Subject: small flying bird for our gift range

We want to add a bird-like drone that flies by flapping its wings, steered from an ordinary phone. It goes to adults and teenagers who fly it in large rooms and in calm air outdoors. Between flights it should look good on a shelf, so it comes with a display perch. We plan 30,000 sets a year.

Flying weight is to be 9 g, wingspan no more than 370 mm and length no more than 190 mm. We want 6 minutes in the air, on a 3.7 V supply and a mean draw of 1.9 W, with control out to 100 m in the open. The owner must be able to trim it by hand for slow or fast flight, and that setting must hold in the air. It will hit walls and people, so it must be soft and survive. Someone will also hold a wing while it is running, and that must not burn anything out. Wings and tail must be replaceable without tools.

It has to recharge on our existing pocket charger. This has a nose 4.5 mm wide with two 2 mm magnets in line, 5 mm apart and of opposite poles. Between them two studs stand slightly proud, 3.2 mm apart across the nose, and give 5 V. A bird offered tail first must not connect.

The perch must fit a shelf 220 mm deep, and the whole set must stay under 150 g for posting.

We make components and finished goods for the toy and gift trade. We have our own toolroom, presses, plastics and foam moulding, film converting, printing, die casting, machining, wire forming and electronics assembly. Regular suppliers cover textiles, wood, rubber, castings, motors, batteries and composites.

## Design

**What 9 g leaves to work with**

Six minutes at 1.9 W is 0.19 Wh, or 51 mAh at 3.7 V. A 55 mAh pouch cell weighs 1.6 g and a 1.2 W coreless motor 1.7 g, so over a third of the weight is gone before there is a bird. The load cases are:

- steady flapping
- a wing held in the hand
- a wing's rear corner being pulled off its fixing
- a crash

**Getting 16 beats a second from one motor**

1. *One motor drives both wings.* Two motors would need two reducers, and nothing would hold the wings in step.

2. *The reducer is planetary and in line with the motor.* The motor gives 0.33 mN m at 35,000 rpm, which is 1.2 W. A 36:1 ratio brings that to 972 rpm, or 16 beats a second.
   - One spur stage with a 9-tooth pinion of module 0.2 would need 324 teeth, a 65 mm wheel. Two spur stages would put 11 mm wheels on axes 6.3 mm apart.
   - Two planetary stages of 6:1 (sun 9, planets 18, ring 45) share one ring in a case about 10.7 mm across.
   - At 80% efficiency the crank gets 0.33 × 36 × 0.8 = 9.5 mN m. I estimate peaks of 26 mN m in the downstroke, with the rotor acting as a flywheel.

3. *One rod lifts one cross pin, which works both wings.* Two rods on one crank pin would be simpler, but the pin swings 2.6 mm to each side, so one wing would lead. Here the cross pin runs in upright grooves and slides in a fork on each wing base. A throw of 2.6 mm on 5 mm levers gives 2 × atan(2.6/5) = 55° of stroke.

4. *Plastics follow the load.* Output carrier and crank are glass-filled nylon, the ribbed front frame is glass-filled PBT, and rod, planets and wing bases are acetal. Crank, cross, hinge and pivot pins are steel; the planets run on pins moulded with their carriers.

**Wings that feather and come off**

5. Each wing is about 95 cm² of polyester film. At 0.02 mm it weighs 0.26 g; at 0.1 mm it would weigh 1.3 g. A 0.6 mm carbon spar carries the leading edge in a sheath that turns freely, so the film sets its own twist on each stroke. The wing root clicks into its base and should pull out at about 4.5 N.

**Turning without a rudder**

6. A rudder would need a driven joint in a tail that is also set by hand. Instead, a lever in the rear of the body tightens one wing's rear corner and slackens the other's. Slotted tabs give the film 5 mm of slack, and 20° of steer takes back 4.3 mm.
   - A 4 mm motor works through 54/9 × 69/8 = 51.75:1 and gives 0.03 × 51.75 × 0.8 = 1.24 mN m.
   - A pull of 0.075 N at 9.7 mm takes 0.73 mN m, and the centring spring up to about 0.5. That leaves almost no margin. The tab pulls at a slant, which lengthens the lever to about 10.7 mm at full steer and takes the sum to about 1.3 mN m, just over the rated 1.24, so it needs a stronger motor or a higher ratio, and holding a full turn is to be tested.

**A tail set by thumb**

7. The tail yoke snaps into open jaws. Two sprung pawls hold it in five notches 9° apart, from 2° to 38° up. They should hold about 4 mN m against about 1 from the air.

**Soft skin, steel perch**

8. The shells are expanded polypropylene at 45 g a litre with 3.1 mm walls, and weigh 0.75 g together. That is 16.7 cm³, or about 54 cm² of skin. The same area in 0.3 mm formed polyester would weigh 2.2 g and cushion nothing. The beak hits first, so it is moulded in soft elastomer (TPU), with a ball of 2.6 mm radius for a tip. Sunk 1 mm into skin, that spreads a knock over π × (2 × 2.6 × 1 − 1²) = 13 mm²; a hard, pointed ABS beak would press on under 5 mm².

9. The perch is a bent strip of magnetic stainless steel, so the front one of the bird's charging magnets also holds it on display. The plinth is hollow ABS, 150 × 190 × 30 mm with 2 mm walls. Its slots hold the bird facing out, so that its wings lie along the shelf. Set askew, they would take up nearly 280 mm of the depth and overhang the shelf.

**Current, leads and the charger**

10. The cell can give 20 × 0.055 = 1.1 A. The board limits the flapping motor to 0.94 A and cuts it if it is blocked or hot. At that limit the crank gives 17.2 mN m. On the worst board the motor's limit is 0.98 A, and with steering and logic that makes 1.09 A, only just inside the cell's rating. A 1.25 A fuse backs it up.

11. The belly contacts match the charger's pitches. The two magnets show opposite poles, so a bird offered tail first is pushed away. A diode blocks reversed supply. The board charges at 0.055 A, the cell's capacity in one hour, so a full charge takes over an hour. 0.25 A would be 4.5 times that, and a fire risk unless the cell's supplier approved it.

12. No lead crosses a moving joint. Motor and contact leads are soldered; only the cell has a plug, so no live lead is ever soldered. A bronze whip, a quarter wave long, stands clear of the body for range.

**How the pieces are made at 30,000 a year**

- Gears, levers, frames, wing fittings, beak, belly cover and plinth: injection moulded. Running bearings have 0.06 mm of play on steel pins and 0.1 mm on moulded ones.
- Shells: moulded foam, split along the centre.
- Films and tabs: laser-cut polyester. Cell guard: die-cut polycarbonate.
- Perch: stamped, bent and blackened. Crank pin: cold headed.
- Heat sink: turned aluminium. Spring and antenna: bent wire. Circuit board: glass epoxy, fitted with its parts in our own electronics assembly.
- Bought: motors, cell with plug, socket, switch, magnets, contact pins, carbon sections, steel pins, solder terminals and tapes.

**Order of assembly**

1. Lay the front frame face down. Stack the output carrier, three planets, first carrier, three planets, gear case and motor.
2. Stake the crank on. Press in the hinge pins, then add the right wing base, the rod with its cross pin, the crank pin, the left wing base and the counter plate.
3. Glue on cage rods, cage plate and spine, then the finished steering unit, and tape the board to the spine.
4. Solder the leads and test through the cell's socket while everything is open.
5. Glue on the right shell, then the left.
6. Add guard and tape, plug the cell in through the belly hatch, and glue on belly cover and beak.
7. Click in the wings, snap their tabs on the steering balls and fit the tail.
8. Glue the perch into the plinth and set the bird on it.

Wings and tail are the owner's spares. The body is glued for good, so a worn cell ends its life. In the EU the owner must be able to replace it from February 2027, so for sale there the belly cover has to open.

**Check against the brief**

| Target | Verdict |
|---|---|
| 30,000 a year | Pieces suit it: moulded, cut, stamped or bought. Assembly of 30,000 / 250 = 120 a working day isn't shown; its hours are to be worked out |
| Flying weight 9 g | **Missed**: about 10.0 g of pieces, 10.3 g with leads and glue (estimate). Frames, wing fittings and belly cover weigh only about 1.6 g together, so 1.3 g must be found throughout the bird, at some cost in strength, or the buyer asked whether 10.3 g, at least 2.1 W and under 6 minutes will do |
| Span 370 mm | Met: 331 mm with wings flat |
| Length 190 mm | Met: 169 mm with the tail in its lowest notch |
| 6 minutes | **Missed** at 10.3 g: 1.03 × 0.52 A, with 0.02 A for the logic, is 0.56 A, and 0.055 Ah / 0.56 A = 5.9 minutes before steering. At 9 g it would be 0.055 / 0.49 = 6.7 minutes, to be tested with steering |
| 3.7 V, 1.9 W mean | **Missed**: 0.56 A × 3.7 V = 2.1 W before steering; at 9 g about (0.9 × 0.52 + 0.02) × 3.7 = 1.8 W, to be measured with steering |
| 100 m control by phone | To be tested; the board has a 2.4 GHz radio, but phone link and app are still to be specified |
| Trim by hand that holds | Five settings; holding force to be tested |
| Soft, survives knocks | Soft at the foam shells and blunt elastomer beak. **Missed** at the bare ends of antenna (0.5 mm), spars (0.6 mm) and tail ribs (0.85 × 0.8 mm), under 0.7 mm² each: they need soft caps, not drawn yet. Survival to be tested |
| Held wing | Current limited and cut off; to be tested |
| Spares without tools | Met in layout: wings click in, tabs and tail snap on; release forces to be tested |
| Charger | Met on pitches (5 and 3.2 mm) and nose width (4.5 mm in a 4.7 mm recess). Which magnet is north and which stud positive must be checked on a charger |
| 220 mm shelf | Met: the stand is 190 mm deep, and the bird on it, about 165 mm from beak to tail, stays within that |
| Set under 150 g | Met without packing: about 120 g. Packing isn't designed; if it tops 30 g, the plinth needs thinner walls |

Weak spots that stay open:

- The extra 1.3 g takes level flight to about 1.2 W, all that the motor is rated for.
- The crank pin presses hard on the edge of its plastic bore at the 26 mN m peak: 26 / 2.6 = 10 N, acting 1.2 mm from the middle of a 0.9 × 1.2 mm bore, makes about 65 MPa. Glass-filled nylon won't bear that for a million beats, so the crank needs a longer bore or must be metal, and the drive needs an endurance run.
- The centring spring leaves the lever up to about 3° off centre. If the bird veers, its controller needs a steering trim.
- In the lowest notch the tail ribs clear the steering balls by only about 0.9 mm.

Next: save the weight, or get the buyer's answer, make the changes named above to steering drive, crank, belly cover and bare ends, and measure the draw. This holds up release, and the model that follows has neither the saving nor those changes yet.

design.py (build123d, millimetres) builds the pieces and their assembly, and ends with product, the parts list, where each made piece names the folder of its shop programs. Its other words: bodies: what moves as one, the first standing still; joins: how the copies of a body hold; joints: a tree, each at 0 in the pose drawn; holds_by: the pair that keeps a setting, or hand, or load; stops: copies that meet at the end of a range; loops: pins that close a linkage; couples: gears, screws, belts and cables; springs: their two ends; cables: drawn only; order: each copy with the way it comes from, and how far; show: about six seconds of the product at work; along: threaded on before the wire is fixed; window: a spring in windows of both bodies; slings: cloth or cord fast to two bodies; bends: pressed aside as the other moves; in_place: wound, tied or threaded where it sits; yearly: how many are made in a year; spec: the ratings, loads, sizes and flows of such a product; drives: what moves each axis; balances: it walks, flies, swims or balances. Part 1 of 3:

FILE: design.py
"""Bionic Bird, a 9 g flapping-wing drone, on its display perch."""

import functools
import math
from bisect import bisect
from itertools import accumulate

from build123d import *


# The bird's frame: X forward, Y to its left, Z up; X = 0 at the wing bases, Z = 0 under the wing film.
HEADING, NOSE_UP, BANK = -90, 19.7, -1.5  # it faces out of the shelf
BIRD_AT = (0.4, -52, 110.3)  # beak and tail stay over the plinth

# Fits
GRIP, PLAIN_GRIP = 0.01, 0.04  # a bore under the plain size of a pin or shaft: where its knurl sits, and where a plain end is pressed into unfilled nylon
KNURL, KNURL_L, KNURL_FROM = 0.08, 1.6, 0.3  # a pin has one knurl, this much larger, which passes no running bore; it is drawn as a band, and not at all on shafts
RUN, RUN_MOULDED = 0.06, 0.1  # running play on the diameter, of a steel pin and of a moulded one; every bearing and gear gets PTFE grease
SNUG = 0.03  # a seat that locates without play: motor cans, wing tenons, the tail's axle
PLAY = 0.15  # end play between faces
BOND = 0.12  # room for glue, on the diameter
CEMENT = 0.04  # contact cement, on primed foam and on film
LEAD = 0.15  # lead-in of bores and pegs
STAKE_T = 0.3  # a heat-staked head, flush in its counterbore
DRAFT = 0.6
WALL = 0.8  # plates of the chassis
PIN_D, HINGE_PIN_L, PIVOT_PIN_L, CROSS_PIN_L, FINE_PIN_D, FINE_PIN_L = 1, 9, 8, 7, 0.6, 4.5  # steel pins
PIN_FLOOR, PIN_ROOM = 0.6, 0.2  # under a blind bore; beyond a pin's end that must not bottom

# Body: rows of x, belly, back, half width, fullness
BODY = [(-88.5, -9.7, -2.8, 5.8, 2.6), (-80, -11.4, -1.2, 7.8, 2.4), (-68, -13, 0.8, 10.2, 2.4), (-55, -14.1, 2.9, 11.5, 2.4), (-36, -14.6, 6.2, 12.3, 2.4),
        (-17, -13.9, 9.1, 12.3, 2.4), (-3, -12.1, 10.3, 11.4, 2.3), (6, -8.7, 10.1, 9.4, 2.1), (13, -5.6, 8.4, 6.8, 2), (20, -2.2, 4.8, 3.4, 2)]
RUMP = 2.5  # depth of the rounded rear end
FOAM = 3.1  # wall of the shells: the beads fill no less than 3
FOAM_DENSITY = 45  # grams a litre, of expanded polypropylene: 0.75 g for both shells
ROOM = (-77.5, 12.5)  # the hollow's ends
BEAK = [(15.5, -4.4, 6.6, 5.6, 2), (18, -3.3, 5.7, 4.6, 2), (20, -2.3, 4.8, 3.6, 2), (22.5, -1.5, 3.3, 2.4, 2), (23.2, -1, 2.7, 1.85, 2), (23.7, -0.3, 1.95, 1.12, 2), (23.9, 0.3, 1.3, 0.5, 2)]  # the tip is a ball of 2.6 radius
GAPE, GAPE_R = [(21.7, 7.5), (15.7, -0.1), (23, -4.6)], 0.7  # the beak's seam, from the side, and its rounded corner
MOUTH, MOUTH_Z, MOUTH_R = [(24.2, 1), (22.5, 1.6), (21, 2.4), (19.8, 3.4)], -0.9, 0.2  # the mouth's crease, which fades out before the tip: x and y
BEAK_PEG_D, BEAK_PEG_Z, BEAK_PEG_L, BEAK_BORE_END = 3.2, 1.3, 3, 21.8
EYE_AT, EYE_R = (14.1, 4.3, 2.9), 2.2  # a ball that stands a little out of the head
WING_SLOT_X, WING_SLOT_Z = (-1.7, 2.7), -4.6
WING_SLOT = [(4, WING_SLOT_Z), (15, WING_SLOT_Z), (15, 9), (10.5, 7.3), (8, 5.3), (4, 5.3)]  # y and z
CLIP_RECESS, CLIP_RECESS_Y = [(2, WING_SLOT_Z), (2.7, WING_SLOT_Z), (7.2, -0.8), (7.2, 1.2), (2, 3.2)], 7.8
VENTS, VENT_X, VENT_Z, VENT_PITCH, VENT_L, VENT_W, VENT_SLANT = 4, -18, -2.5, 4.7, 6.5, 1.4, 20  # cooling slots under each wing
SINK_WINDOW = (-26.5, -15, 3)  # x from, x to, half width; in the back
SWITCH_PAD = [(-56.8, 1.5), (-56.2, 3.9), (-37, 6.9), (-36.4, 4.5)]  # raised round the switch and the antenna
SWITCH_PAD_Y, SWITCH_PAD_R, WINDOW_R = (-2.6, 6.3), 2.6, 0.8  # its left side is a wall thick
SWITCH_WINDOW_X, SWITCH_WINDOW_Y = (-53, -39.5), {1: 3.2, -1: 0.6}  # reach in the left and right shell
LAMP_X, LAMP_HOLE = -34.6, (1.8, 2.9)  # length and reach of the lamp's window
GEAR_ROOM, GEAR_ROOF = 0.7, 0.5  # foam stays this far from the steering gears and the lever, and this far over the wheel, right beside the spine's pad
TAIL_SLOT = [(-58.8, 0), (-58.8, 2.3), (-61.2, 3.3), (-70.2, 3.4), (-71.6, 4.3), (-76, 4.4), (-80, 5.9), (-81.4, 6.2), (-83.1, 5.6), (-84.3, 2.6), (-84.3, 0)]  # the tail's fork, the steering unit's posts and the sweep of lever and spring
TAIL_SLOT_FLOOR, SPRING_WELL = -5.2, (-80.8, 4.3, -8.1)  # the well's rear end, half width and floor
RUMP_RIM = [(-90, -3.6), (-80.5, -4), (-76, -1.2), (-73, 1)]  # the slot's rim is blunted
BELLY_SEAT = [(-44.5, -13.3), (-71, -13.3), (-80, -11)]  # the flat that cell and cover lie on
BELLY_FLOOR = BELLY_SEAT[0][1] + FOAM
COVER = [(-78.8, -12.6, 3.6), (-76.5, -14.8, 5), (-72.5, -17.1, 6), (-65, -17.9, 6.4), (-57, -18, 6.4), (-51, -17.6, 6.1), (-48, -16.6, 5.4), (-46.3, -14.8, 4.4)]  # x, bottom, half width
COVER_WINDOW = [(-77, -12), (-73.4, -15), (-67, -16.2), (-59, -16.1), (-54.5, -15.2), (-52, -13.2)]  # in each side, over the cell
COVER_Z, COVER_FULLNESS = -10.5, 5  # height at which its sides would stand upright
COVER_LIP = (1.4, 3.8)  # length and half width of the flat lip at its front
COVER_WALL, COVER_LAND = 0.6, 1.2
CELL_X, CELL_L, CELL_W, CELL_T, CELL_EDGE, CELL_SWELL, TAPE_T = -61, 22, 10, 3, 1.4, 0.3, 0.1
CELL_Z = BELLY_SEAT[0][1] - TAPE_T
CELL_TAPE_X = (-71.5, -53.5)  # it ends behind the hatch
GUARD_L, GUARD_T = 10, 0.3  # a plate between the steering motor and the cell
HATCH = (-52.9, -47.5, 3.4)  # x from, x to, half width: the cell's plug goes up through it into the closed body, and the leads' slack lies in it
# Rows of x, half width and z: round the frame's bosses, the sector, the steering base and its motor
CLEARINGS = [((-6.4, -3.5), 8.4, (-5.4, -2.6)), ((-66.8, -61), 7.6, (-5.2, -2.9)), ((-70, -66), 5.4, (-5.2, -3.1)), ((-70.3, -64.3), 4.1, (-17, -6))]
SPINE_PAD = ((-56.5, -47), (-1.7, 3))  # x and z; in the right shell, glued to the spine
CONTACT_X, CONTACT_L, CONTACT_W, CONTACT_T, CONTACT_Z = -40.5, 8, 6.6, 1.6, -14.7  # charging contacts in the belly
CONTACT_RIM, CONTACT_FLOOR_W = 0.6, 4.7  # the recess's flared sides lead the bird onto its charger or perch
CONTACT_KEY = (0.9, 2, 0.6)  # reach, width and height of the lug that lets the carrier in one way round only
MAGNET_D, MAGNET_T, MAGNET_PITCH = 2, 1, 5  # the front one shows north and the rear one south, so the charger pushes off a bird that comes tail first
POGO_D, POGO_L, POGO_PITCH, POGO_SUNK = 1.3, 3.2, 3.2, 0.05  # the tips lie under the face, where only the charger's studs reach them

# Flapping drive
DRIVE_Z, HINGE_Y, ROD_L, THROW = -4, 5, 6, 2.6
CRANK_POSE = 36  # from +Y toward +Z
MODULE, SUN, PLANET, RING, SHIFT, FACE = 0.2, 9, 18, 45, 0.3, 1.5
ORBIT = MODULE * (SUN + PLANET) / 2
STAGE = 1 + RING / SUN
SUN_TIP = MODULE * (SUN / 2 + 0.85 + SHIFT)
PLANET_PIN_D, CARRIER_D, PILOT_D, PILOT_L = 1.2, 7, 0.9, 1.4
PINION_HUB, PINION_CAP, TOOTH_LEAD = 1, 0.4, 0.25
SHAFT_D, SHAFT_SQUARE, CRANK_PIN_D, CRANK_T, ROD_T = 2.4, 1.8, 1.2, 1.2, 0.9
CRANK_SHANK_D, CRANK_HEAD_D, CRANK_HEAD_T = 0.9, 2.1, 0.4
EYE_L = 1.8  # the rod's eye on the cross pin: with one wing caught, 6.7 N and 11 N mm press its edge with 29 MPa
CASE_D, CASE_MOUTH, CASE_KEY, MOTOR_SEAT_D, MOTOR_SEAT_L = 10.7, 9.5, 1, 7.3, 3
BASE_T, FORK_W, FORK_L, FORK_T, FORK_TIP = 2.6, 2.8, 6.2, 1.2, 0.5
FRAME_X, FRAME_HUB_D, FRAME_HUB_L, FRAME_NOSE_D, BOSS_D, BOSS_L = -4.5, 4.15, 1.1, 3.7, 2.6, 1.6
FRAME_RIB = 1
HINGE_PIN_X = -5.1  # hinge pins bottom in blind bores at both ends, so their length sets the wings' end play
MOTOR_D, MOTOR_L, MOTOR_SHAFT, MOTOR_OUT, MOTOR_NOSE, MOTOR_RIM_D, MOTOR_LEADS = 6, 15, 0.8, 3.5, 2.2, 4.6, 2.4
SINK_D, SINK_HUB_D, SINK_BORE, SINK_FINS, SINK_FIN_T, SINK_PITCH, SINK_X = 10.5, 6.7, 6.03, 4, 0.25, 2.25, -23.8
CAGE_Y, CAGE_ROD_D = 7, 0.8
SPINE, SPINE_BORE, SPINE_Z, SPINE_SOCKET = 2, 1, -0.6, 3
HINGE_Z = DRIVE_Z + ROD_L
ROD_X = -ROD_T / 2  # each X is the rear face of that piece; the rod runs midway between the two forks
CRANK_X = ROD_X - PLAY - CRANK_T
FORK_X = EYE_L / 2 + PLAY
COUNTER_X = FORK_X + FORK_T + PLAY
GUIDE_FLOOR = CROSS_PIN_L / 2 + PIN_ROOM  # both guides are closed this far from the middle, so the cross pin cannot walk out
OUTPUT_X = FRAME_X - FRAME_HUB_L - PLAY - WALL
FIRST_X = OUTPUT_X - FACE - 2 * PLAY - WALL
CASE_X = FIRST_X - FACE - 2 * PLAY - WALL
MOTOR_X = FIRST_X - PLAY - PINION_CAP - MOTOR_OUT  # the motor's front face; its shaft ends inside the pinion
CAGE_X = MOTOR_X - MOTOR_L - WALL
CAGE_ROD_L = FRAME_X + WALL - CAGE_X
CRANK_PIN = (THROW * math.cos(math.radians(CRANK_POSE)), THROW * math.sin(math.radians(CRANK_POSE)))
ROD_LEAN = math.degrees(math.asin(CRANK_PIN[0] / ROD_L))
LIFT = CRANK_PIN[1] + ROD_L * math.cos(math.radians(ROD_LEAN)) - ROD_L  # cross pin over the hinges
FORK_TILT = math.degrees(math.atan(LIFT / HINGE_Y))
HALF_STROKE = math.degrees(math.atan(THROW / HINGE_Y))

# Wings
FILM = 0.02
ROOT_W, ROOT_H, ROOT_GROOVE, TENON_W, TENON_L = 1.8, 1.8, 0.6, 1.2, 4.9
TENON_NOSE, SOCKET_LEAD = (0.35, 0.25, 0.8), 0.35  # the nose narrows by so much a side in width and height, over that length
TENON_Y, SOCKET_Y, NECK_Y = 9.6, 13.2, (15, 39)
CLIP_T, CLIP_BARB, CLIP_L, CLIP_FOOT, CLIP_BACK = 0.8, 0.35, 1.5, 16, 60  # 1.5 N on a back of 60 degrees: a pull of 4.5 N frees the wing
SPAR_X, SPAR_D, SPAR_Y = 12.4, 0.6, 47
SLEEVE_Y, SLEEVE_L, SLEEVE_D, SLEEVE_LAND, SPIGOT_D, SPIGOT_L = 41, 8.6, 3, 1, 2, 2.5  # thick enough to mould
SPIGOT_FOOT = 0.4  # the spigot runs back into the root, so that its whole section is joined
COLLAR_AT, COLLAR_L, COLLAR_D, SLEEVE_NOSE_L, SLEEVE_NOSE_D = 3.6, 0.7, 3.4, 2.8, 2.4
SHEATH_D, SHEATH_L, SHEATH_HEAD_D, SHEATH_HEAD_L, GATE_DIMPLE = 1.45, 9, 1.85, 0.8, (0.9, 0.15)
BOW_Y, BOW_R, TIP_Y = 54, 330, 163.2  # film and spar are flat at rest and bow under air load; here the film is set to that bow
EDGE_X, NOTCH_CORNER = 13.6, 1.5
HEM_W, HEM_T = 4.5, 0.02  # tape folded round the leading edge and the spar
SWIVEL, TWIST = 30, (6, -1)  # what the film lets a spar turn each way, and what it turns in a gentle stroke, down and up
SHOULDER = [(1.3, 16), (3.2, 22), (9.4, 29), (12.8, 35), (EDGE_X, SLEEVE_Y - 0.5)]
TRAILING = [(EDGE_X, TIP_Y), (1, 162), (-15, 154), (-30, 140.5), (-42, 121), (-49, 102), (-54, 85), (-62, 64), (-70, 48), (-79, 32), (-84.5, 19), (-85.5, 10), (-83.5, 6.2)]
INNER = [TRAILING[-1], (-78.5, 6.8), (-70, 10), (-55, 13), (-36, 15.2), (-17, 16), SHOULDER[0]]
TAB_L, TAB_W, TAB_T, TAB_HOLE, TAB_RIM, TAB_SLANT, FILM_NOTCH = 14.5, 5.6, 0.075, 1.7, 2, 25, 3.2
TAB_SLACK = 5  # the film billows by this much before its slot ends on the ball; full steer takes back 4.3, or 4.9 at the top of the stroke
TAB_Z, TAB_SLITS, TAB_SLIT_R, TAB_SLIT_W = -TAB_T - CEMENT / 2, 3, 1.9, 0.3

# Steering unit; X from the lever's pivot
PIVOT_X, LEVER_L, BALL_Y, STEER = -70.6, 11.4, 9.7, 20
WHEEL, SECTOR_MODULE, SECTOR, SECTOR_PINION, SECTOR_SHIFT = 54, 0.25, 69, 8, 0.45
# The pins stand nearer by the play that the tooth forces take up, so both meshes run at their true centres
WHEEL_X = SECTOR_MODULE * (SECTOR_PINION + SECTOR) / 2 - RUN
SERVO_X = WHEEL_X + RUN / 2 - MODULE * (SUN + WHEEL) / 2
STEER_RATIO = WHEEL / SUN * SECTOR / SECTOR_PINION
SERVO_D, SERVO_L, SERVO_SHAFT, SERVO_OUT = 4, 8, 0.7, 1.9
GEAR_T, BRACKET_W, SOCKET_X = 0.9, 3.3, (2.2, 11)
BRACKET_Z = SPINE_Z - BRACKET_W / 2  # each Z is the underside of that piece
WHEEL_Z = BRACKET_Z - 0.25 - GEAR_T
LEVER_Z = WHEEL_Z - 0.2 - GEAR_T
DECK_Z, STEER_BASE_H = LEVER_Z - 0.2, 3
STEER_BASE_Z = DECK_Z - STEER_BASE_H
CAP_Z, STEP_X = BRACKET_Z + 1.2, BOSS_D / 2 + 0.2  # the bracket steps up over the lever's long hub
STEER_PIN_Z = STEER_BASE_Z + PIN_FLOOR  # both pins stand on their knurls in the base
SECTOR_HALF = 33
WIRE, COIL_TURNS, COIL_PITCH, COIL_X, LEG_X, LEG_BEND = 0.2, 6.5, 0.21, -2.7, -9.3, 0.4
SPRING_PRELOAD = 45  # degrees by which the peg holds the legs apart
TAB_PULL = 2.1  # N upward on a ball as a tab is undone: 25 MPa in the square arm and in the bar, 28 in the tenon, 17 in the hub's bore
ARM_W = 2.05
COIL_R = (ARM_W + WIRE) / 2  # the legs lie along both sides of the arm
# Two posts of the base stop the lever's arm, and are staked through the bracket: their shoulders set the end play of lever and wheel
STOP_R, STOP_D, STUD_D, STUD_HEAD_D, EAR_D = 3.3, 1.7, 1, 1.7, 2.4
STOP_ANGLE = STEER + math.degrees(math.asin((ARM_W + STOP_D) / 2 / STOP_R))
POST_D, POST_BOSS_D, POST_TENON, POST_HEAD_D, BAR_W, BAR_H = 2.4, 3.3, 1.65, 2.2, 1.5, (1.8, 1)  # the bar's height at the post and at the balls
BALL_D, BALL_Z, BALL_NECK_D, BALL_FLANGE_D = 2.4, 1.2, 1.5, 3
TERMINAL_Y, TERMINAL_D, TERMINAL_L = 3.5, 0.8, 3
SPINE_L = CAGE_X - PIVOT_X - SOCKET_X[0]

# Tail
TAIL_X, AXLE_D, TAIL_UP, NOTCHES, NOTCH_STEP = -63.3, 1.2, 20, 5, 9
TAIL_Z = 3.1  # in the lowest notch the ribs clear the steering balls by 0.9 mm
TAIL_RANGE = NOTCH_STEP * (NOTCHES - 1) / 2
ARC_R, ARC_INNER, ARC_TOP, ARC_T, ARC_EDGE, NOTCH_R, NOTCH_DEPTH = 5, 3, 49, 1.2, 0.25, 3.7, 0.25
JAW_T, JAW_SLIT, JAW_THROAT, JAW_LIP = 0.8, 0.6, 0.9, 1.1  # the axle snaps in and out with about 5 N; the pawls lift it with 1.8
CHEEK_T, LEAF_T, LEAF_GAP, LEAF_END, LEAF_ROOT, CHEEK_PLAY = 0.8, 0.8, 0.6, 3.6, 13, 0.05
PAWL_R, PAWL_TIP, PAWL_PRELOAD = 4.3, 0.08, 0.25  # 0.3 N on each pawl: they start to climb at 4 N mm and click over at 8, against about 1 from the air
TOE_L, LUG_R = 3, 2.2
YOKE_W = ARC_T + 2 * (CHEEK_PLAY + LEAF_T + LEAF_GAP + CHEEK_T)
FAN_APEX, FAN_CORNER, FAN_END, FAN_T, RIB, RIB_L, RIB_TIP = 9, (68.5, 46), 82, 0.036, 0.85, 71, 0.8

# Board, upright on the spine's left face; its x runs aft
BOARD_X, BOARD_T, BOARD_TAPE_W, BOARD_TAPE_T = -33, 0.4, 3, 0.2
BOARD_Y = SPINE / 2 + BOARD_TAPE_T  # the tape keeps the copper off the carbon
BOARD = [(0, -10), (22, -10), (22, -1.2), (17.8, 3), (0, 3)]
SWITCH_AT, SWITCH_SIZE, SWITCH_LEVER, SWITCH_TRAVEL = (13.2, 1.15), (6.7, 2.6, 1.4), (1.3, 3, 0.8), 1.5
SWITCH_PEGS, SWITCH_PEG_D = [(SWITCH_AT[0] + x, SWITCH_AT[1] + 0.03) for x in (-1.5, 1.5)], 0.9
ANTENNA_AT, ANTENNA_D, ANTENNA_HOLE, ANTENNA_TOP, ANTENNA_FOOT, ANTENNA_BEND = (7.3, 1.6), 0.5, 0.6, 31.8, 1.1, 0.75
WIRE_HOLE = 0.5
WIRE_PADS = {"motor -": (1.1, -4.4), "motor +": (1.1, -6), "charge +": (6.9, -8.75), "charge -": (8.4, -8.75), "steer a": (20.9, -7.2), "steer b": (20.9, -8.8)}
# The cell's socket, a Hirose DF52-3S-0.8H, lies on the board's back with its mouth down
JACK_AT, JACK_W, JACK_H, JACK_REAR, JACK_MOUTH, JACK_PITCH = (17, -7.9), 4.6, 1.75, 1.25, 1.5, 0.8
PLUG_W, PLUG_H, PLUG_L, PLUG_KEY, PLUG_GRIP_W, PLUG_GRIP_L = 3.2, 1.1, 2.2, 0.3, 4.1, 1

# Perch and plinth
PLINTH, PLINTH_WALL, PLINTH_EDGE, PLINTH_RIB, PLINTH_RIB_H = (150, 190, 30), 2, 1, 1.2, 6
STRIP, PERCH_W, PERCH_FOOT_W, PERCH_BEND, PERCH_SEAT, PERCH_FLAT, PERCH_TAB = 1, 4.5, 7, 1.5, 7.4, 1.5, 6
PERCH_HEEL = 3.4  # the seat reaches this far behind the front magnet, well past the bird's plumb line
PERCH_TAPER = (20, 48)  # heights between which the front leg narrows
REAR_KNEE, REAR_R, REAR_SWEEP, FRONT_KNEE, FRONT_R = 106, 26.5, 92, 75.5, 76

BIRD = Pos(*BIRD_AT) * Rot(0, 0, HEADING) * Rot(0, -NOSE_UP, 0) * Rot(BANK, 0, 0)
SIDE = Plane.XZ  # sketches from the side; its normal is -Y
SIDES = (1, -1)
UP = (Align.CENTER, Align.CENTER, Align.MIN)
DOWN = (Align.CENTER, Align.CENTER, Align.MAX)


def section(x, y0, y1, z0, z1, n, mid, slope, side):
    """The outline across X at x: y0 to y1 wide at height mid, z0 to z1 high. n: 2 an ellipse, 3 full, 6 nearly square; (above, below) if they differ. Both halves lean in from mid by slope, the draft."""
    y, half, edges = (y0 + y1) / 2, (y1 - y0) / 2, []
    for high, power in zip((z1 - mid, z0 - mid), n if isinstance(n, tuple) else (n, n)):
        if abs(high) < 1e-6:
            edges.append(Edge.make_line((x, y1, mid), (x, y0, mid)))
            continue
        lean = min(slope * abs(high), 0.6 * half)
        turns = [k * math.pi / 400 for k in range(401)]
        rise = [abs(math.sin(t)) ** (2 / power) if 0 < k < 400 else 0 for k, t in enumerate(turns)]
        fine = [Vector(x, y + (half - lean * r) * math.copysign(abs(math.cos(t)) ** (2 / power), math.cos(t)), mid + high * r) for t, r in zip(turns, rise)]
        run = [0, *accumulate((b - a).length for a, b in zip(fine, fine[1:]))]
        spots = [(bisect(run, s := run[-1] * k / 12) - 1, s) for k in range(1, 12)]
        points = [fine[0], *(fine[i] + (fine[i + 1] - fine[i]) * ((s - run[i]) / (run[i + 1] - run[i])) for i, s in spots), fine[-1]]
        ways = [Vector(0, -lean, way * high).normalized() * (run[-1] / 12) for way in (1, -1)]
        edges.append(Edge.make_spline(points, ways, parameters=list(range(13)), scale=False))
    return Wire([edges[side < 0], Edge.make_line((x, y0, mid), (x, y1, mid))] if side else edges)


def rounded(s, depth, how):
    """Rows that close the end s over depth: a "dome", a barrel about "y" or "z" (which narrows at its tip, for draft), or "flat" with an edge of that radius."""
    x, y0, y1, z0, z1, n, mid = s
    y, out = (y0 + y1) / 2, []
    for f in (0.12, 0.2, 0.3, 0.4, 0.5, 0.6, 0.7, 0.8, 0.87, 0.93, 0.97, 0.99, 1):
        fy, fz = {"dome": (f, f), "y": (1, f), "z": (f, 1 - (1 - f) ** 4 * 1.3), "flat": (1, 1)}[how]
        edge = abs(depth) * (1 - f) * (how == "flat")
        out.append((x + depth * (1 - math.sqrt(1 - f * f)), y + (y0 - y) * fy + edge, y + (y1 - y) * fy - edge, mid + (z0 - mid) * fz + edge, mid + (z1 - mid) * fz - edge, n, mid))
    return out


def even(rows):
    """Rows at even steps, on curves that pass through the given ones and never overshoot them: a loft through uneven sections bulges."""
    flat = [(*r[:5], *(r[5] if isinstance(r[5], tuple) else (r[5], r[5])), r[6]) for r in rows]
    steps = [math.hypot(b[0] - a[0], max(abs(v - u) for u, v in zip(a[1:5], b[1:5]))) for a, b in zip(flat, flat[1:])]
    rates = [[(v - u) / h for u, v in zip(a, b)] for a, b, h in zip(flat, flat[1:], steps)]
    slopes = [rates[0], *([2 * p * q / (p + q) if p * q > 0 else 0 for p, q in zip(a, b)] for a, b in zip(rates, rates[1:])), rates[-1]]
    out, count = [], min(max(round(sum(steps) / 15), 20), 40)
    for i in range(count):
        s, k = i * sum(steps) / (count - 1), 0
        while k < len(steps) - 1 and s > steps[k]:
            s, k = s - steps[k], k + 1
        t, h = s / steps[k], steps[k]
        r = [(1 + 2 * t) * (1 - t) ** 2 * a + t * (1 - t) ** 2 * h * p + t * t * (3 - 2 * t) * b + t * t * (t - 1) * h * q for a, b, p, q in zip(flat[k], flat[k + 1], slopes[k], slopes[k + 1])]
        out.append((*r[:5], (r[5], r[6]), r[7]))
    return out


def laid(rows, wall, start, end, past):
    rows = [(*r[:5], r[5] if len(r) > 5 else 2.5, r[6] if len(r) > 6 else (r[3] + r[4]) / 2) for r in rows]
    if wall:
        slope = lambda k, i: (rows[min(k + 1, len(rows) - 1)][i] - rows[max(k - 1, 0)][i]) / (rows[min(k + 1, len(rows) - 1)][0] - rows[max(k - 1, 0)][0])
        rows = [(r[0], *(r[i] + wall * math.hypot(1, slope(k, i)) * (1 if i % 2 else -1) for i in range(1, 5)), *r[5:]) for k, r in enumerate(rows)]
    for way, how in ((1, start), (-1, end)):
        first, rest = (rows[0], rows[1:]) if way > 0 else (rows[-1], rows[-2::-1])
        first = (first[0] + way * (wall if how else -past * bool(wall)), *first[1:])
        rows = ((rounded(first, way * max(how[0] - wall, 1), how[1]) if how else [first]) + rest)[::way]
    return even(rows)


def body(rows, wall=0.0, start=None, end=None, side=0, past=1.0, draft=1.5, at=Plane.XY):
    """A smooth solid along X through rows (x, y0, y1, z0, z1, n, mid); n and mid may be left off; mid = z0 (a flat bottom) is for solid bodies with square or dome ends only.
    start, end: (depth, "dome", "y", "z" or "flat") closes that end inside the first or last x, round or with an edge radius, and the next row lies further in than depth; None cuts it square and leaves it open.
    With wall: the room inside, which runs past an open end. side: 1 or -1 gives only what lies above or below mid; a room then reaches 1 past it, so that a half shell is the one less the other. at: where X, Y and Z lie."""
    rows = [(*r[:6], r[6] - side * bool(wall)) for r in laid(rows, wall, start, end, past)]
    near = [(rows[max(k - 1, 0)], rows[min(k + 1, len(rows) - 1)]) for k in range(len(rows))]
    steep = [min(math.hypot(1, max(abs(b[1] - a[1]), abs(b[2] - a[2])) / (b[0] - a[0])), 4) for a, b in near]
    return Solid.make_loft([at * section(*r, math.tan(math.radians(draft)) * s, side) for r, s in zip(rows, steep)])


def polar(radius, angle):
    return radius * math.cos(math.radians(angle)), radius * math.sin(math.radians(angle))


def outline(points):
    return Face(Wire.make_polygon([Vector(*p) for p in points]))


def gear(module, teeth, shift, backlash=0.03, tip=0.85, root=1.1):
    """Involute stub teeth of 20 degrees, the first on +X."""
    pitch, pressure = module * teeth / 2, math.radians(20)
    base, outer, inner = pitch * math.cos(pressure), pitch + module * (tip + shift), pitch - module * (root - shift)
    involute = lambda a: math.tan(a) - a
    half = lambda r: math.degrees((math.pi / 2 + 2 * shift * math.tan(pressure)) / teeth - backlash / 2 / pitch + involute(pressure) - involute(math.acos(min(base / r, 1))))
    foot, step, edges = max(base, inner), 360 / teeth, []
    radii = (foot, (foot + outer) / 2, outer)
    for at in (k * step for k in range(teeth)):
        for way in (-1, 1):
            edges.append(Edge.make_three_point_arc(*(polar(r, at + way * half(r)) for r in radii)))
            if inner < foot:
                edges.append(Edge.make_line(polar(inner, at + way * half(foot)), polar(foot, at + way * half(foot))))
        edges.append(Edge.make_line(polar(outer, at - half(outer)), polar(outer, at + half(outer))))
        edges.append(Edge.make_line(polar(inner, at + half(foot)), polar(inner, at + step - half(foot))))
    face = Face(Wire.combine(edges)[0])
    return face if face.normal_at().Z > 0 else -face


def block(x, y, z, mode=Mode.ADD):
    """A box between two values of each axis."""
    with Locations((sum(x) / 2, sum(y) / 2, sum(z) / 2)):
        Box(abs(x[1] - x[0]), abs(y[1] - y[0]), abs(z[1] - z[0]), mode=mode)


def peg(at, d, z0, z1, mode=Mode.ADD):
    """An upright round peg or hole from z0 to z1."""
    with Locations((*at, (z0 + z1) / 2)):
        Cylinder(d / 2, abs(z1 - z0), mode=mode)


def lead_in(at, d, z, way):
    """The chamfer at the mouth of a bore that opens upward (1) or downward (-1)."""
    with Locations(Plane((*at, z), z_dir=(0, 0, -way))):
        Cone(d / 2 + LEAD, d / 2, LEAD, align=UP, mode=Mode.SUBTRACT)


def lead_teeth(radius, z):
    """Bevels the tooth ends of a pinion whose top lies at z, so that it finds its way into mesh."""
    revolve(Plane.XZ * outline([(radius - TOOTH_LEAD, z), (radius + TOOTH_LEAD, z - 2 * LEAD), (radius + TOOTH_LEAD, z)]), Axis.Z, mode=Mode.SUBTRACT)


def prism(plane, points, start, end, mode=Mode.ADD):
    """A polygon on that plane, extruded between two distances from it."""
    extrude(plane.offset(start) * outline(points), amount=end - start, dir=plane.z_dir, mode=mode)


def window(x, y, z, radius, mode=Mode.ADD):
    """A box between two values of each axis, with its upright edges rounded."""
    face = Face.make_rect(abs(x[1] - x[0]), abs(y[1] - y[0]), Plane((sum(x) / 2, sum(y) / 2, z[0])))
    extrude(face.fillet_2d(radius, face.vertices()), amount=z[1] - z[0], dir=(0, 0, 1), mode=mode)


def walk(at, heading, steps):
    """Lines and arcs from (straight, turn, radius) steps; also gives where they end, and the last heading."""
    edges = []
    for straight, turn, radius in steps:
        if straight:
            edges.append(Edge.make_line(at, at := at + Vector(*polar(straight, heading))))
        if turn:
            side = math.copysign(90, turn)
            centre = at + Vector(*polar(radius, heading + side))
            edges.append(Edge.make_tangent_arc(at, polar(1, heading), at := centre + Vector(*polar(radius, heading + turn - side))))
            heading += turn
    return edges, at, heading


# Body


def side_rows(rows):
    return [(x, low, high, -half, half, n, 0) for x, low, high, half, n in rows]


@functools.cache
def skin(side, wall=0.0):
    """The body's left (1) or right (-1) half, or the room that a wall leaves in it."""
    rows = side_rows(BODY)
    if not wall:
        return body(rows, start=(RUMP, "dome"), side=-side, at=SIDE)
    rear, front = ROOM[0] - FOAM, ROOM[1] + FOAM
    return body([(rear, *rows[1][1:]), *rows[2:-2], (front, *rows[-2][1:])], wall, start=(wall + 1.5, "dome"), end=(wall + 2, "dome"), side=-side, at=SIDE)


def beak_wedge(reach=10):
    """All that lies ahead of the beak's seam, as far as reach to each side, up and down."""
    face = outline([(GAPE[0][0], reach), *GAPE, (GAPE[-1][0], -reach), (30 + reach, -reach), (30 + reach, reach)])
    return Solid.extrude(SIDE.offset(-reach) * face.fillet_2d(GAPE_R, face.vertices().sort_by(Axis.X)[:1]), (0, -2 * reach, 0))


def seam_cuts(side):
    """Windows, slots and pockets that are open toward the seam."""
    with BuildPart() as cuts:
        reach = lambda y: (-side, side * y)
        window(SINK_WINDOW[:2], reach(SINK_WINDOW[2]), (3, 12), WINDOW_R)
        window(SWITCH_WINDOW_X, reach(SWITCH_WINDOW_Y[side]), (0, 9), WINDOW_R / 2)
        block((CONTACT_X - CONTACT_L / 2 - CEMENT, CONTACT_X + CONTACT_L / 2 + CEMENT), reach(CONTACT_W / 2 + CEMENT), (-17, -10))
        block((CONTACT_X, CONTACT_X + CONTACT_L / 2 + CONTACT_KEY[0] + PLAY), reach(CONTACT_KEY[1] / 2 + PLAY), (CONTACT_Z + CONTACT_T - CEMENT, -10))
        block(HATCH[:2], reach(HATCH[2]), (-17, -10))
        for x, half, z in CLEARINGS:
            block(x, reach(half), z)
        peg((PIVOT_X + WHEEL_X, 0), MODULE * (WHEEL + 2) + 2 * GEAR_ROOM, TAIL_SLOT_FLOOR, WHEEL_Z + GEAR_T + GEAR_ROOF)
        block((TAIL_SLOT[0][0] - 1, CAGE_X), reach((SPINE + CEMENT) / 2), (-3, SPINE_Z + (SPINE + CEMENT) / 2))
        slot = [(x, side * y if y else -side) for x, y in TAIL_SLOT]
        prism(Plane.XY, slot, TAIL_SLOT_FLOOR, 5)
        prism(Plane.XY, [*slot[:5], (SPRING_WELL[0], side * SPRING_WELL[1]), (SPRING_WELL[0], -side)], SPRING_WELL[2], TAIL_SLOT_FLOOR)
        if side > 0:
            prism(SIDE, [(BOARD_X - x + (PLAY if x == 0 else -PLAY), z + PLAY) for x, z in BOARD], -SWITCH_WINDOW_Y[side], 1)
            window((LAMP_X - LAMP_HOLE[0] / 2, LAMP_X + LAMP_HOLE[0] / 2), reach(LAMP_HOLE[1]), (2, 9), WINDOW_R)
    return cuts.part


def shell(side):
    across = lambda y0, y1: sorted((-side * y0, -side * y1))
    with BuildPart() as room:
        add(skin(side, FOAM))
        block((ROOM[0] - 1, BELLY_SEAT[0][0]), (-9, 9), (-16, BELLY_FLOOR), Mode.SUBTRACT)
        block((ROOM[0] - 1, PIVOT_X + SERVO_X + GUARD_L / 2 + FOAM), (-9, 9), (-16, BELLY_FLOOR + GUARD_T), Mode.SUBTRACT)
        for x, top in ((HINGE_PIN_X + HINGE_PIN_L + PIN_FLOOR + 0.4, 12), (WING_SLOT_X[1], HINGE_Z - BOSS_D / 2 - 0.4)):  # backs the clip's recess, clear of the counter plate
            block((x, ROOM[1]), (side * (CLIP_RECESS_Y - FOAM), side * 12), (-12, top), Mode.SUBTRACT)
        if side < 0:
            block(SPINE_PAD[0], (-12, -SPINE / 2), SPINE_PAD[1], Mode.SUBTRACT)
        # Saddle under the gear case
        block((FIRST_X - 1, FIRST_X + 2.2), (-12, 12), (-16, DRIVE_Z - 3.5), Mode.SUBTRACT)
        with Locations(Plane.YZ):
            peg((0, DRIVE_Z), CASE_D + 2 * CEMENT, CASE_X - 0.3, FRAME_X + WALL + PLAY)
            peg((0, DRIVE_Z), 2 * THROW + CRANK_PIN_D + 2 * WALL + 5 * PLAY, FRAME_X, ROD_T / 2 + 2 * PLAY)  # the crank's sweep
            peg((0, DRIVE_Z), 2 * THROW + CRANK_HEAD_D + 4 * PLAY, 0, ROD_T / 2 + CRANK_HEAD_T + 3 * PLAY)
    with BuildPart() as pad:
        window((SWITCH_PAD[0][0], SWITCH_PAD[-1][0]), SWITCH_PAD_Y, (0, 9), SWITCH_PAD_R)
        prism(SIDE, SWITCH_PAD, *across(0, 9), Mode.INTERSECT)
    with BuildPart() as part:
        add(skin(side))
        add(pad.part)
        prism(SIDE, [*BELLY_SEAT[:2], (BELLY_SEAT[1][0] - 3, -10), (BELLY_SEAT[0][0], -10)], *across(0, CELL_W / 2 + 0.4))
        prism(SIDE, [*BELLY_SEAT, (BELLY_SEAT[-1][0], -20), (BELLY_SEAT[0][0], -20)], -20, 20, Mode.SUBTRACT)
        block((PIVOT_X + SERVO_X - GUARD_L / 2 - CEMENT, PIVOT_X + SERVO_X + GUARD_L / 2 + CEMENT), (-20, 20), (-20, BELLY_SEAT[0][1] + GUARD_T), Mode.SUBTRACT)
        prism(SIDE, [*RUMP_RIM, (RUMP_RIM[0][0], RUMP_RIM[-1][1])], -20, 20, Mode.SUBTRACT)
        with Locations((EYE_AT[0], side * EYE_AT[1], EYE_AT[2])):
            Sphere(EYE_R)
        add(beak_wedge(), mode=Mode.SUBTRACT)
        with BuildSketch(Plane.YZ.offset(GAPE[1][0] - 1)):
            with Locations((0, BEAK_PEG_Z)):
                Circle((BEAK_PEG_D - CEMENT) / 2)
                Rectangle(BEAK_PEG_D, BEAK_PEG_D, align=(Align.MAX if side > 0 else Align.MIN, Align.CENTER), mode=Mode.SUBTRACT)
        extrude(amount=BEAK_PEG_L + 1)
        add(room.part, mode=Mode.SUBTRACT)
        add(seam_cuts(side), mode=Mode.SUBTRACT)
        prism(Plane.YZ, [(side * y, z) for y, z in WING_SLOT], *WING_SLOT_X, Mode.SUBTRACT)
        prism(SIDE, CLIP_RECESS, *across(CLIP_RECESS_Y, 15), Mode.SUBTRACT)
        with BuildSketch(SIDE.offset(-side * 15)):
            with Locations((VENT_X, VENT_Z)):
                with GridLocations(VENT_PITCH, 0, VENTS, 1):
                    SlotOverall(VENT_L, VENT_W, rotation=90 + VENT_SLANT)
        extrude(amount=side * 10, mode=Mode.SUBTRACT)
    return part.part


def make_left_shell():
    return shell(1)


def make_right_shell():
    return shell(-1)


def make_beak():
    with BuildPart() as part:
        add(body([(x, -half, half, low, high, n) for x, low, high, half, n in BEAK], draft=0))
        add(beak_wedge(), mode=Mode.INTERSECT)
        with Locations(Plane.YZ):
            peg((0, BEAK_PEG_Z), BEAK_PEG_D, GAPE[1][0] - 1, BEAK_BORE_END, Mode.SUBTRACT)
        for side in SIDES:
            with BuildLine():
                crease = Spline(*((x, side * y, MOUTH_Z) for x, y in MOUTH))
            with BuildSketch(Plane(crease @ 0, z_dir=crease % 0)):
                Circle(MOUTH_R)
            sweep(mode=Mode.SUBTRACT)
    return part.part


def blister(wall=0.0):
    return body([(x, -half, half, low, COVER_Z + 2.5, COVER_FULLNESS, COVER_Z) for x, low, half in COVER], wall)


def cover_cuts():
    """The seat against the belly, the hollow for the cell and its leads, and the side windows."""
    with BuildPart() as cuts:
        add(blister(COVER_WALL))
        block((COVER[0][0] + COVER_LAND, COVER[-1][0] - COVER_LAND), (-10, 10), (-20, 0), Mode.INTERSECT)
        prism(SIDE, [*BELLY_SEAT, (BELLY_SEAT[-1][0], 0), (BELLY_SEAT[0][0], 0)], -10, 10)
        with BuildSketch(Plane.YZ.offset(CELL_X)):
            with Locations((0, CELL_Z)):
                RectangleRounded(CELL_W + 2 * PLAY, 2 * (CELL_T + CELL_SWELL), CELL_EDGE)
        extrude(amount=CELL_L / 2 + PLAY, both=True)
        with BuildSketch(SIDE):
            with BuildLine():
                Spline(*COVER_WINDOW)
                Polyline(COVER_WINDOW[0], (COVER_WINDOW[0][0], -9), (COVER_WINDOW[-1][0], -9), COVER_WINDOW[-1])
            make_face()
        extrude(amount=10, both=True)
    return cuts.part


def make_belly_cover():
    with BuildPart() as part:
        add(blister())
        window((COVER[-1][0] - COVER_LAND, COVER[-1][0] + COVER_LIP[0]), (-COVER_LIP[1], COVER_LIP[1]), (BELLY_SEAT[0][1] - COVER_WALL, BELLY_SEAT[0][1]), WINDOW_R)
        add(cover_cuts(), mode=Mode.SUBTRACT)
    return part.part


def make_cell_guard():
    with BuildPart() as part:
        with BuildSketch():
            RectangleRounded(GUARD_L, CELL_W, 1)
        extrude(amount=GUARD_T)
    return part.part


def make_contact_carrier():
    floor = CONTACT_FLOOR_W / 2
    with BuildPart() as part:
        window((-CONTACT_L / 2, CONTACT_L / 2), (-CONTACT_W / 2, CONTACT_W / 2), (-CONTACT_RIM, CONTACT_T), 0.6)
        block((CONTACT_L / 2 - WALL, CONTACT_L / 2 + CONTACT_KEY[0]), (-CONTACT_KEY[1] / 2, CONTACT_KEY[1] / 2), (CONTACT_T, CONTACT_T + CONTACT_KEY[2]))
        prism(Plane.YZ, [(-floor, 0), (-floor - CONTACT_RIM, -CONTACT_RIM), (floor + CONTACT_RIM, -CONTACT_RIM), (floor, 0)], -CONTACT_L, CONTACT_L, Mode.SUBTRACT)
        for way in (-1, 1):
            peg((way * MAGNET_PITCH / 2, 0), MAGNET_D + BOND, 0, MAGNET_T, Mode.SUBTRACT)
            peg((0, way * POGO_PITCH / 2), POGO_D + BOND, 0, CONTACT_T, Mode.SUBTRACT)
            lead_in((0, way * POGO_PITCH / 2), POGO_D + BOND, CONTACT_T, 1)
    return part.part


# Flapping drive: each piece stands on its rear face, z along the drive's axis, y up


def make_motor_pinion():
    return pinion(MOTOR_SHAFT, FACE)


def make_steering_pinion():
    return pinion(SERVO_SHAFT, GEAR_T + 0.2)


def pinion(shaft, face):
    """Teeth on a hub; it is pressed on until the shaft bottoms in its blind bore."""
    top = PINION_HUB + face
    with BuildPart() as part:
        extrude(Pos(0, 0, PINION_HUB) * gear(MODULE, SUN, SHIFT), amount=face)
        lead_teeth(SUN_TIP, top)
        peg((0, 0), MODULE * (SUN - 1.8), 0, PINION_HUB)
        peg((0, 0), shaft - GRIP, 0, top - PINION_CAP, Mode.SUBTRACT)
        lead_in((0, 0), shaft - GRIP, 0, -1)
    return part.part


def make_planet():
    with BuildPart() as part:
        extrude(gear(MODULE, PLANET, -SHIFT), amount=FACE)
        peg((0, 0), PLANET_PIN_D + RUN_MOULDED, 0, FACE, Mode.SUBTRACT)
        lead_in((0, 0), PLANET_PIN_D + RUN_MOULDED, FACE, 1)
        lead_in((0, 0), PLANET_PIN_D + RUN_MOULDED, 0, -1)
    return part.part


def carrier():
    """A disc with three planet pins behind it."""
    with BuildPart() as part:
        peg((0, 0), CARRIER_D, 0, WALL)
        with PolarLocations(ORBIT, 3):
            Cylinder(PLANET_PIN_D / 2, FACE + PLAY, align=DOWN)
        chamfer(part.edges().group_by(Axis.Z)[0], LEAD)
    return part.part


def make_first_carrier():
    """Its three planets centre it behind, and its pilot runs in the output carrier."""
    top = WALL + PLAY + FACE
    with BuildPart() as part:
        add(carrier())
        extrude(Pos(0, 0, WALL) * gear(MODULE, SUN, SHIFT), amount=top - WALL)
        lead_teeth(SUN_TIP, top)
        peg((0, 0), PILOT_D, top, top + PILOT_L)
        chamfer(part.edges().group_by(Axis.Z)[-1], LEAD / 2)
    return part.part


def shaft_end(d=SHAFT_D, flats=SHAFT_SQUARE):
    """The square end of the output shaft, or of the crossbar's post."""
    with BuildSketch() as sketch:
        Circle(d / 2)
        Rectangle(flats, flats, mode=Mode.INTERSECT)
    return sketch.face()


def make_output_carrier(staked=True):
    """With its end staked over the crank, or as moulded."""
    shoulder = CRANK_X - OUTPUT_X
    head = shoulder + CRANK_T - STAKE_T
    with BuildPart() as part:
        add(carrier())
        peg((0, 0), SHAFT_D, WALL, shoulder)
        peg((0, 0), PILOT_D + RUN_MOULDED, 0, PILOT_L, Mode.SUBTRACT)
        lead_in((0, 0), PILOT_D + RUN_MOULDED, 0, -1)
        extrude(Pos(0, 0, shoulder) * shaft_end(), amount=CRANK_T - STAKE_T)
        if staked:
            peg((0, 0), SHAFT_D, head, head + STAKE_T)
        else:
            extrude(Pos(0, 0, head) * shaft_end(), amount=STAKE_T * math.pi * SHAFT_D**2 / 4 / shaft_end().area)
            chamfer(part.edges().group_by(Axis.Z)[-1], LEAD / 2)
    return part.part


def make_gear_case():
    length, teeth, motor = FRAME_X - CASE_X, OUTPUT_X + PLAY - CASE_X, MOTOR_X - CASE_X
    slope = math.tan(math.radians(DRAFT))
    with BuildPart() as part:
        Cone(CASE_D / 2 - slope * length / 2, CASE_D / 2 + slope * length / 2, length, align=UP)
        peg((0, 0), MOTOR_SEAT_D, motor - MOTOR_SEAT_L, 0)
        peg((0, 0), MOTOR_D + SNUG, motor - MOTOR_SEAT_L, motor, Mode.SUBTRACT)
        lead_in((0, 0), MOTOR_D + SNUG, motor - MOTOR_SEAT_L, -1)
        peg((0, 0), MOTOR_RIM_D, motor, 0, Mode.SUBTRACT)
        peg((0, 0), MODULE * (SUN + 2 + 2 * SHIFT) + PLAY, 0, WALL, Mode.SUBTRACT)  # lets the pinion through
        extrude(Pos(0, 0, WALL) * gear(MODULE, RING, -SHIFT, backlash=-0.03, tip=1.1, root=0.55), amount=teeth - WALL, mode=Mode.SUBTRACT)
        peg((0, 0), CASE_MOUTH, teeth, length, Mode.SUBTRACT)
        with Locations((0, 0, teeth)):  # leads the planets into the ring
            Cone(CASE_MOUTH / 2 - 2 * TOOTH_LEAD, CASE_MOUTH / 2, 2 * LEAD, align=DOWN, mode=Mode.SUBTRACT)
        lead_in((0, 0), CASE_MOUTH, length, 1)
        # Key for the gap in the frame's spigot
        block((-CASE_KEY / 2, CASE_KEY / 2), (CASE_MOUTH / 2 - 0.02, CASE_D / 2 - 0.3), (teeth, length))
    return part.part


def guide_slot():
    """The upright groove that leads the cross pin."""
    with BuildSketch() as sketch:
        with Locations((0, ROD_L)):
            SlotCenterToCenter(2 * THROW + 2 * PLAY, PIN_D + RUN, rotation=90)
    return sketch.face()


def make_front_frame():
    hinges, rods = [(way * HINGE_Y, ROD_L) for way in (-1, 1)], [(way * CAGE_Y, 0) for way in (-1, 1)]
    with BuildPart() as part:
        with BuildSketch():
            Circle(CASE_D / 2)
            SlotCenterToCenter(2 * CAGE_Y, BOSS_D)
            with Locations((0, ROD_L)):
                SlotCenterToCenter(2 * HINGE_Y, BOSS_D)
                SlotCenterToCenter(2 * THROW + 2 * PLAY, PIN_D + 2 * WALL, rotation=90)
            Polygon((-HINGE_Y, 0), (HINGE_Y, 0), *hinges[::-1], align=None)
        extrude(amount=WALL)
        with BuildSketch():
            Circle((CASE_MOUTH - BOND) / 2)
            Circle(CASE_MOUTH / 2 - WALL, mode=Mode.SUBTRACT)
            Rectangle(PIN_D + PLAY, CASE_D, align=(Align.CENTER, Align.MIN), mode=Mode.SUBTRACT)
            Circle(FRAME_HUB_D / 2)
        extrude(amount=-FRAME_HUB_L)
        top, nose, seat = -COUNTER_X - FRAME_X, CRANK_X - PLAY - FRAME_X, HINGE_PIN_X - FRAME_X
        peg((0, 0), FRAME_HUB_D, 0, top)
        peg((0, 0), FRAME_NOSE_D, top, nose)  # the crank runs on it, and the rear fork passes over it
        with BuildSketch():  # the guide stands forward, and the plate is its floor
            with Locations((0, ROD_L)):
                SlotCenterToCenter(2 * THROW + 2 * PLAY, PIN_D + 2 * WALL, rotation=90)
        extrude(amount=top)
        with BuildSketch():  # ribs tie each hinge to the hub and to the guide, just clear of the rear fork
            for y, z in hinges:
                SlotCenterPoint((y / 2, z / 2), (y, z), FRAME_RIB)
            with Locations((0, ROD_L)):
                Rectangle(2 * HINGE_Y, WALL)
        extrude(amount=top - PLAY)
        peg((0, 0), SHAFT_D + RUN_MOULDED, -FRAME_HUB_L, nose, Mode.SUBTRACT)
        lead_in((0, 0), SHAFT_D + RUN_MOULDED, -FRAME_HUB_L, -1)
        extrude(Pos(0, 0, top) * guide_slot(), amount=COUNTER_X - GUIDE_FLOOR, mode=Mode.SUBTRACT)
        for at in hinges:
            peg(at, BOSS_D, seat - PIN_FLOOR, top)
            peg(at, PIN_D - GRIP, seat, top, Mode.SUBTRACT)
            lead_in(at, PIN_D - GRIP, top, 1)
        for at in rods:
            peg(at, BOSS_D, -BOSS_L, 0)
            peg(at, CAGE_ROD_D + BOND, -BOSS_L, WALL, Mode.SUBTRACT)
            lead_in(at, CAGE_ROD_D + BOND, -BOSS_L, -1)
    return part.part


def make_counter_plate():
    """Pressed on the plain ends of both hinge pins."""
    depth, groove = HINGE_PIN_X + HINGE_PIN_L - COUNTER_X, GUIDE_FLOOR - COUNTER_X
    with BuildPart() as part:
        with BuildSketch():
            with Locations((0, ROD_L)):
                SlotCenterToCenter(2 * HINGE_Y, BOSS_D)
        extrude(amount=WALL)
        with BuildSketch():
            with Locations((0, ROD_L)):
                SlotCenterToCenter(2 * THROW + 2 * PLAY, PIN_D + 2 * WALL, rotation=90)
        extrude(amount=groove + PIN_FLOOR)
        extrude(guide_slot(), amount=groove, mode=Mode.SUBTRACT)
        for at in ((-HINGE_Y, ROD_L), (HINGE_Y, ROD_L)):
            peg(at, BOSS_D, 0, depth + PIN_FLOOR)
            peg(at, PIN_D - PLAIN_GRIP, 0, depth, Mode.SUBTRACT)
            lead_in(at, PIN_D - PLAIN_GRIP, 0, -1)
    return part.part


def make_crank():
    with BuildPart() as part:
        with BuildSketch():
            add(shaft_end())
            offset(amount=WALL)
            with Locations((THROW / 2, 0)):
                SlotCenterToCenter(THROW, CRANK_SHANK_D + 2 * WALL)
        extrude(amount=CRANK_T)
        peg((THROW, 0), CRANK_SHANK_D - GRIP, 0, CRANK_T, Mode.SUBTRACT)
        lead_in((THROW, 0), CRANK_SHANK_D - GRIP - LEAD, CRANK_T, 1)
        extrude(shaft_end(), amount=CRANK_T, mode=Mode.SUBTRACT)
        peg((0, 0), SHAFT_D, CRANK_T - STAKE_T, CRANK_T, Mode.SUBTRACT)
    return part.part

def make_crank_pin():
    """A steel shoulder pin: its knurled shank is pressed into the crank, and its head keeps the rod on."""
    head = CRANK_T + ROD_T + 2 * PLAY
    with BuildPart() as part:
        peg((0, 0), CRANK_SHANK_D, 0, CRANK_T)
        chamfer(part.edges().group_by(Axis.Z)[0], LEAD)
        peg((0, 0), CRANK_PIN_D, CRANK_T, head)
        peg((0, 0), CRANK_HEAD_D, head, head + CRANK_HEAD_T)
        fillet(part.edges().group_by(Axis.Z)[-1], LEAD)
    return part.part


def make_connecting_rod():
    """Its long eye holds the cross pin square, and its broad shank bears the tilt when the wings pull unequally."""
    wide, eye = PIN_D + 2 * WALL, ((ROD_T - EYE_L) / 2, (ROD_T + EYE_L) / 2)
    with BuildPart() as part:
        with BuildSketch():
            with Locations((0, ROD_L / 2)):
                Rectangle(wide - 2 * PLAY, ROD_L)
            Circle((CRANK_PIN_D + RUN) / 2 + WALL)
        extrude(amount=ROD_T)
        peg((0, ROD_L), wide, *eye)
        peg((0, 0), CRANK_PIN_D + RUN, 0, ROD_T, Mode.SUBTRACT)
        peg((0, ROD_L), PIN_D - GRIP, *eye, Mode.SUBTRACT)
        lead_in((0, ROD_L), PIN_D - GRIP, eye[1], 1)
    return part.part


def wing_socket():
    """The room for the wing root's tenon, with its flared mouth, about the hinge."""
    root, mouth = -ROOT_H / 2 - HINGE_Z, SOCKET_Y - HINGE_Y
    with BuildPart() as room:
        for x, flare in ((mouth - SOCKET_LEAD, 0), (mouth, 2 * SOCKET_LEAD)):
            with BuildSketch(Plane.YZ.offset(x)):
                with Locations((root, 0)):
                    Rectangle(ROOT_H + SNUG + flare, TENON_W + SNUG + flare)
        loft()
        with Locations((TENON_Y - HINGE_Y, root, 0)):
            Box(SOCKET_Y - TENON_Y, ROOT_H + SNUG, TENON_W + SNUG, align=(Align.MIN, Align.CENTER, Align.CENTER))
    return room.part


def make_wing_base():
    """About its hinge, x outward. The fork lies to one side of the rod, so the same piece, turned over, serves the other wing."""
    root, mouth, half = -ROOT_H / 2 - HINGE_Z, SOCKET_Y - HINGE_Y, ROOT_H / 2 + WALL
    floor, hub, throat = TENON_Y - HINGE_Y, FORK_X + FORK_T, HINGE_Y - 2 * PLAY
    prong = [(0, FORK_W / 2), (-throat, FORK_W / 2), (-FORK_L, (PIN_D + RUN) / 2 + FORK_TIP)]
    with BuildPart() as part:
        with BuildSketch():
            Polygon(polar(FORK_W / 2, 225), (floor - 2.4, root - half), (mouth, root - half), (mouth, root + half), (floor - 1.2, root + half), polar(FORK_W / 2, 45), align=None)
        extrude(amount=BASE_T / 2, both=True)
        peg((0, 0), FORK_W, -hub, hub)
        with BuildSketch(Plane.XY.offset(FORK_X).rotated((0, 0, -FORK_TILT))):
            Polygon(*prong, *((x, -y) for x, y in prong[::-1]), align=None)
            with Locations((-FORK_L, 0)):
                SlotCenterToCenter(2 * (FORK_L - throat), PIN_D + RUN, mode=Mode.SUBTRACT)
        extrude(amount=FORK_T)
        peg((0, 0), PIN_D + RUN, -hub, hub, Mode.SUBTRACT)
        for way in (-1, 1):
            lead_in((0, 0), PIN_D + RUN, way * hub, way)
        add(wing_socket(), mode=Mode.SUBTRACT)
        # Window for the wing root's clip and the tenon's nose
        block((mouth - TENON_L - PLAY, floor), (root - (ROOT_H + SNUG) / 2, root + (ROOT_H + SNUG) / 2), (-BASE_T, BASE_T), Mode.SUBTRACT)
    return part.part


def make_heat_sink():
    length = (SINK_FINS - 1) * SINK_PITCH + SINK_FIN_T
    with BuildPart() as part:
        peg((0, 0), SINK_HUB_D, 0, length)
        for k in range(SINK_FINS):
            peg((0, 0), SINK_D, k * SINK_PITCH, k * SINK_PITCH + SINK_FIN_T)
        peg((0, 0), SINK_BORE, 0, length, Mode.SUBTRACT)
    return part.part


def make_cage_plate():
    spine = SPINE_Z - DRIVE_Z
    with BuildPart() as part:
        with BuildSketch():
            Circle(MOTOR_D / 2 + WALL)
            SlotCenterToCenter(2 * CAGE_Y, BOSS_D)
            with Locations((0, spine)):
                Rectangle(SPINE + 2 * WALL, SPINE + 2 * WALL)
        extrude(amount=WALL)
        peg((0, 0), MOTOR_D + 2 * WALL, 0, WALL + BOSS_L)
        peg((0, 0), MOTOR_D + BOND, WALL, WALL + BOSS_L, Mode.SUBTRACT)
        lead_in((0, 0), MOTOR_D + BOND, WALL + BOSS_L, 1)
        with BuildSketch():
            with Locations((0, spine)):
                Rectangle(SPINE + 2 * WALL, SPINE + 2 * WALL)
                Rectangle(SPINE + BOND, SPINE + BOND, mode=Mode.SUBTRACT)
        extrude(amount=-SPINE_SOCKET)
        with BuildSketch():  # for the motor's leads
            SlotCenterToCenter(MOTOR_LEADS, 1.4, rotation=-45)
        extrude(amount=WALL, mode=Mode.SUBTRACT)
        for at in ((-CAGE_Y, 0), (CAGE_Y, 0)):
            peg(at, BOSS_D, 0, WALL + BOSS_L)
            peg(at, CAGE_ROD_D + BOND, 0, WALL + BOSS_L, Mode.SUBTRACT)
            lead_in(at, CAGE_ROD_D + BOND, WALL + BOSS_L, 1)
    return part.part


# Wings, in the bird's frame; side is 1 on the left and -1 on the right


def gooseneck(side, width, start, end):
    """A band along the wing root's S-bend."""
    run = NECK_Y[1] - NECK_Y[0]
    radius, turn = (run**2 + SPAR_X**2) / (4 * SPAR_X), 2 * math.degrees(math.atan(SPAR_X / run))
    edges = [walk(Vector(side * off, side * start), side * 90, [(NECK_Y[0] - start, -side * turn, radius - side * off), (0, side * turn, radius + side * off), (end - NECK_Y[1], 0, 0)])[0] for off in (-width / 2, width / 2)]
    ends = [Edge.make_line(edges[0][k] @ t, edges[1][k] @ t) for k, t in ((0, 0), (-1, 1))]
    return Face(Wire([*edges[0], *edges[1], *ends]))


def wing_root(side):
    wall = BASE_T / 2
    with BuildPart() as part:
        extrude(gooseneck(side, ROOT_W, SOCKET_Y, SLEEVE_Y), amount=ROOT_H, dir=(0, 0, -1))
        extrude(Pos(0, 0, -ROOT_H) * gooseneck(side, ROOT_GROOVE, NECK_Y[0], NECK_Y[1]), amount=ROOT_GROOVE, dir=(0, 0, 1), mode=Mode.SUBTRACT)
        end = SOCKET_Y - TENON_L
        for y, thin, low in ((end, *TENON_NOSE[:2]), (end + TENON_NOSE[2], 0, 0), (SOCKET_Y, 0, 0)):
            with BuildSketch(SIDE.offset(-side * y)):
                with Locations((0, -ROOT_H / 2)):
                    Rectangle(TENON_W - 2 * thin, ROOT_H - 2 * low)
        loft(ruled=True)
        # Shoulder, and the clip that clicks into the base's window
        arm, barb, tip, foot = wall + 0.5, wall - CLIP_BARB, TENON_Y - CLIP_L, CLIP_FOOT
        back = lambda x: TENON_Y - SNUG + (x - wall) / math.tan(math.radians(CLIP_BACK))
        clip = [(-wall, SOCKET_Y), (wall, SOCKET_Y), (wall, foot), (arm, foot), (arm, back(arm)), (barb, back(barb)), (barb, back(barb) - 0.2), (arm + 0.2, tip),
                (arm + CLIP_T, tip), (arm + CLIP_T, foot + 1.2), (1, foot + 3), (0, foot), (-wall, SOCKET_Y + 1.2)]
        prism(Plane.XY, [(x, side * y) for x, y in clip], -ROOT_H, 0)
        with Locations(Plane((SPAR_X, side * (SLEEVE_Y - SPIGOT_FOOT), -SPAR_D / 2), z_dir=(0, side, 0))):
            Cylinder(SPIGOT_D / 2, SPIGOT_FOOT + SPIGOT_L, align=UP)
        chamfer(part.edges().group_by(Axis.Y)[-1 if side > 0 else 0], LEAD)
    return part.part


def make_left_wing_root():
    return wing_root(1)


def make_right_wing_root():
    return wing_root(-1)
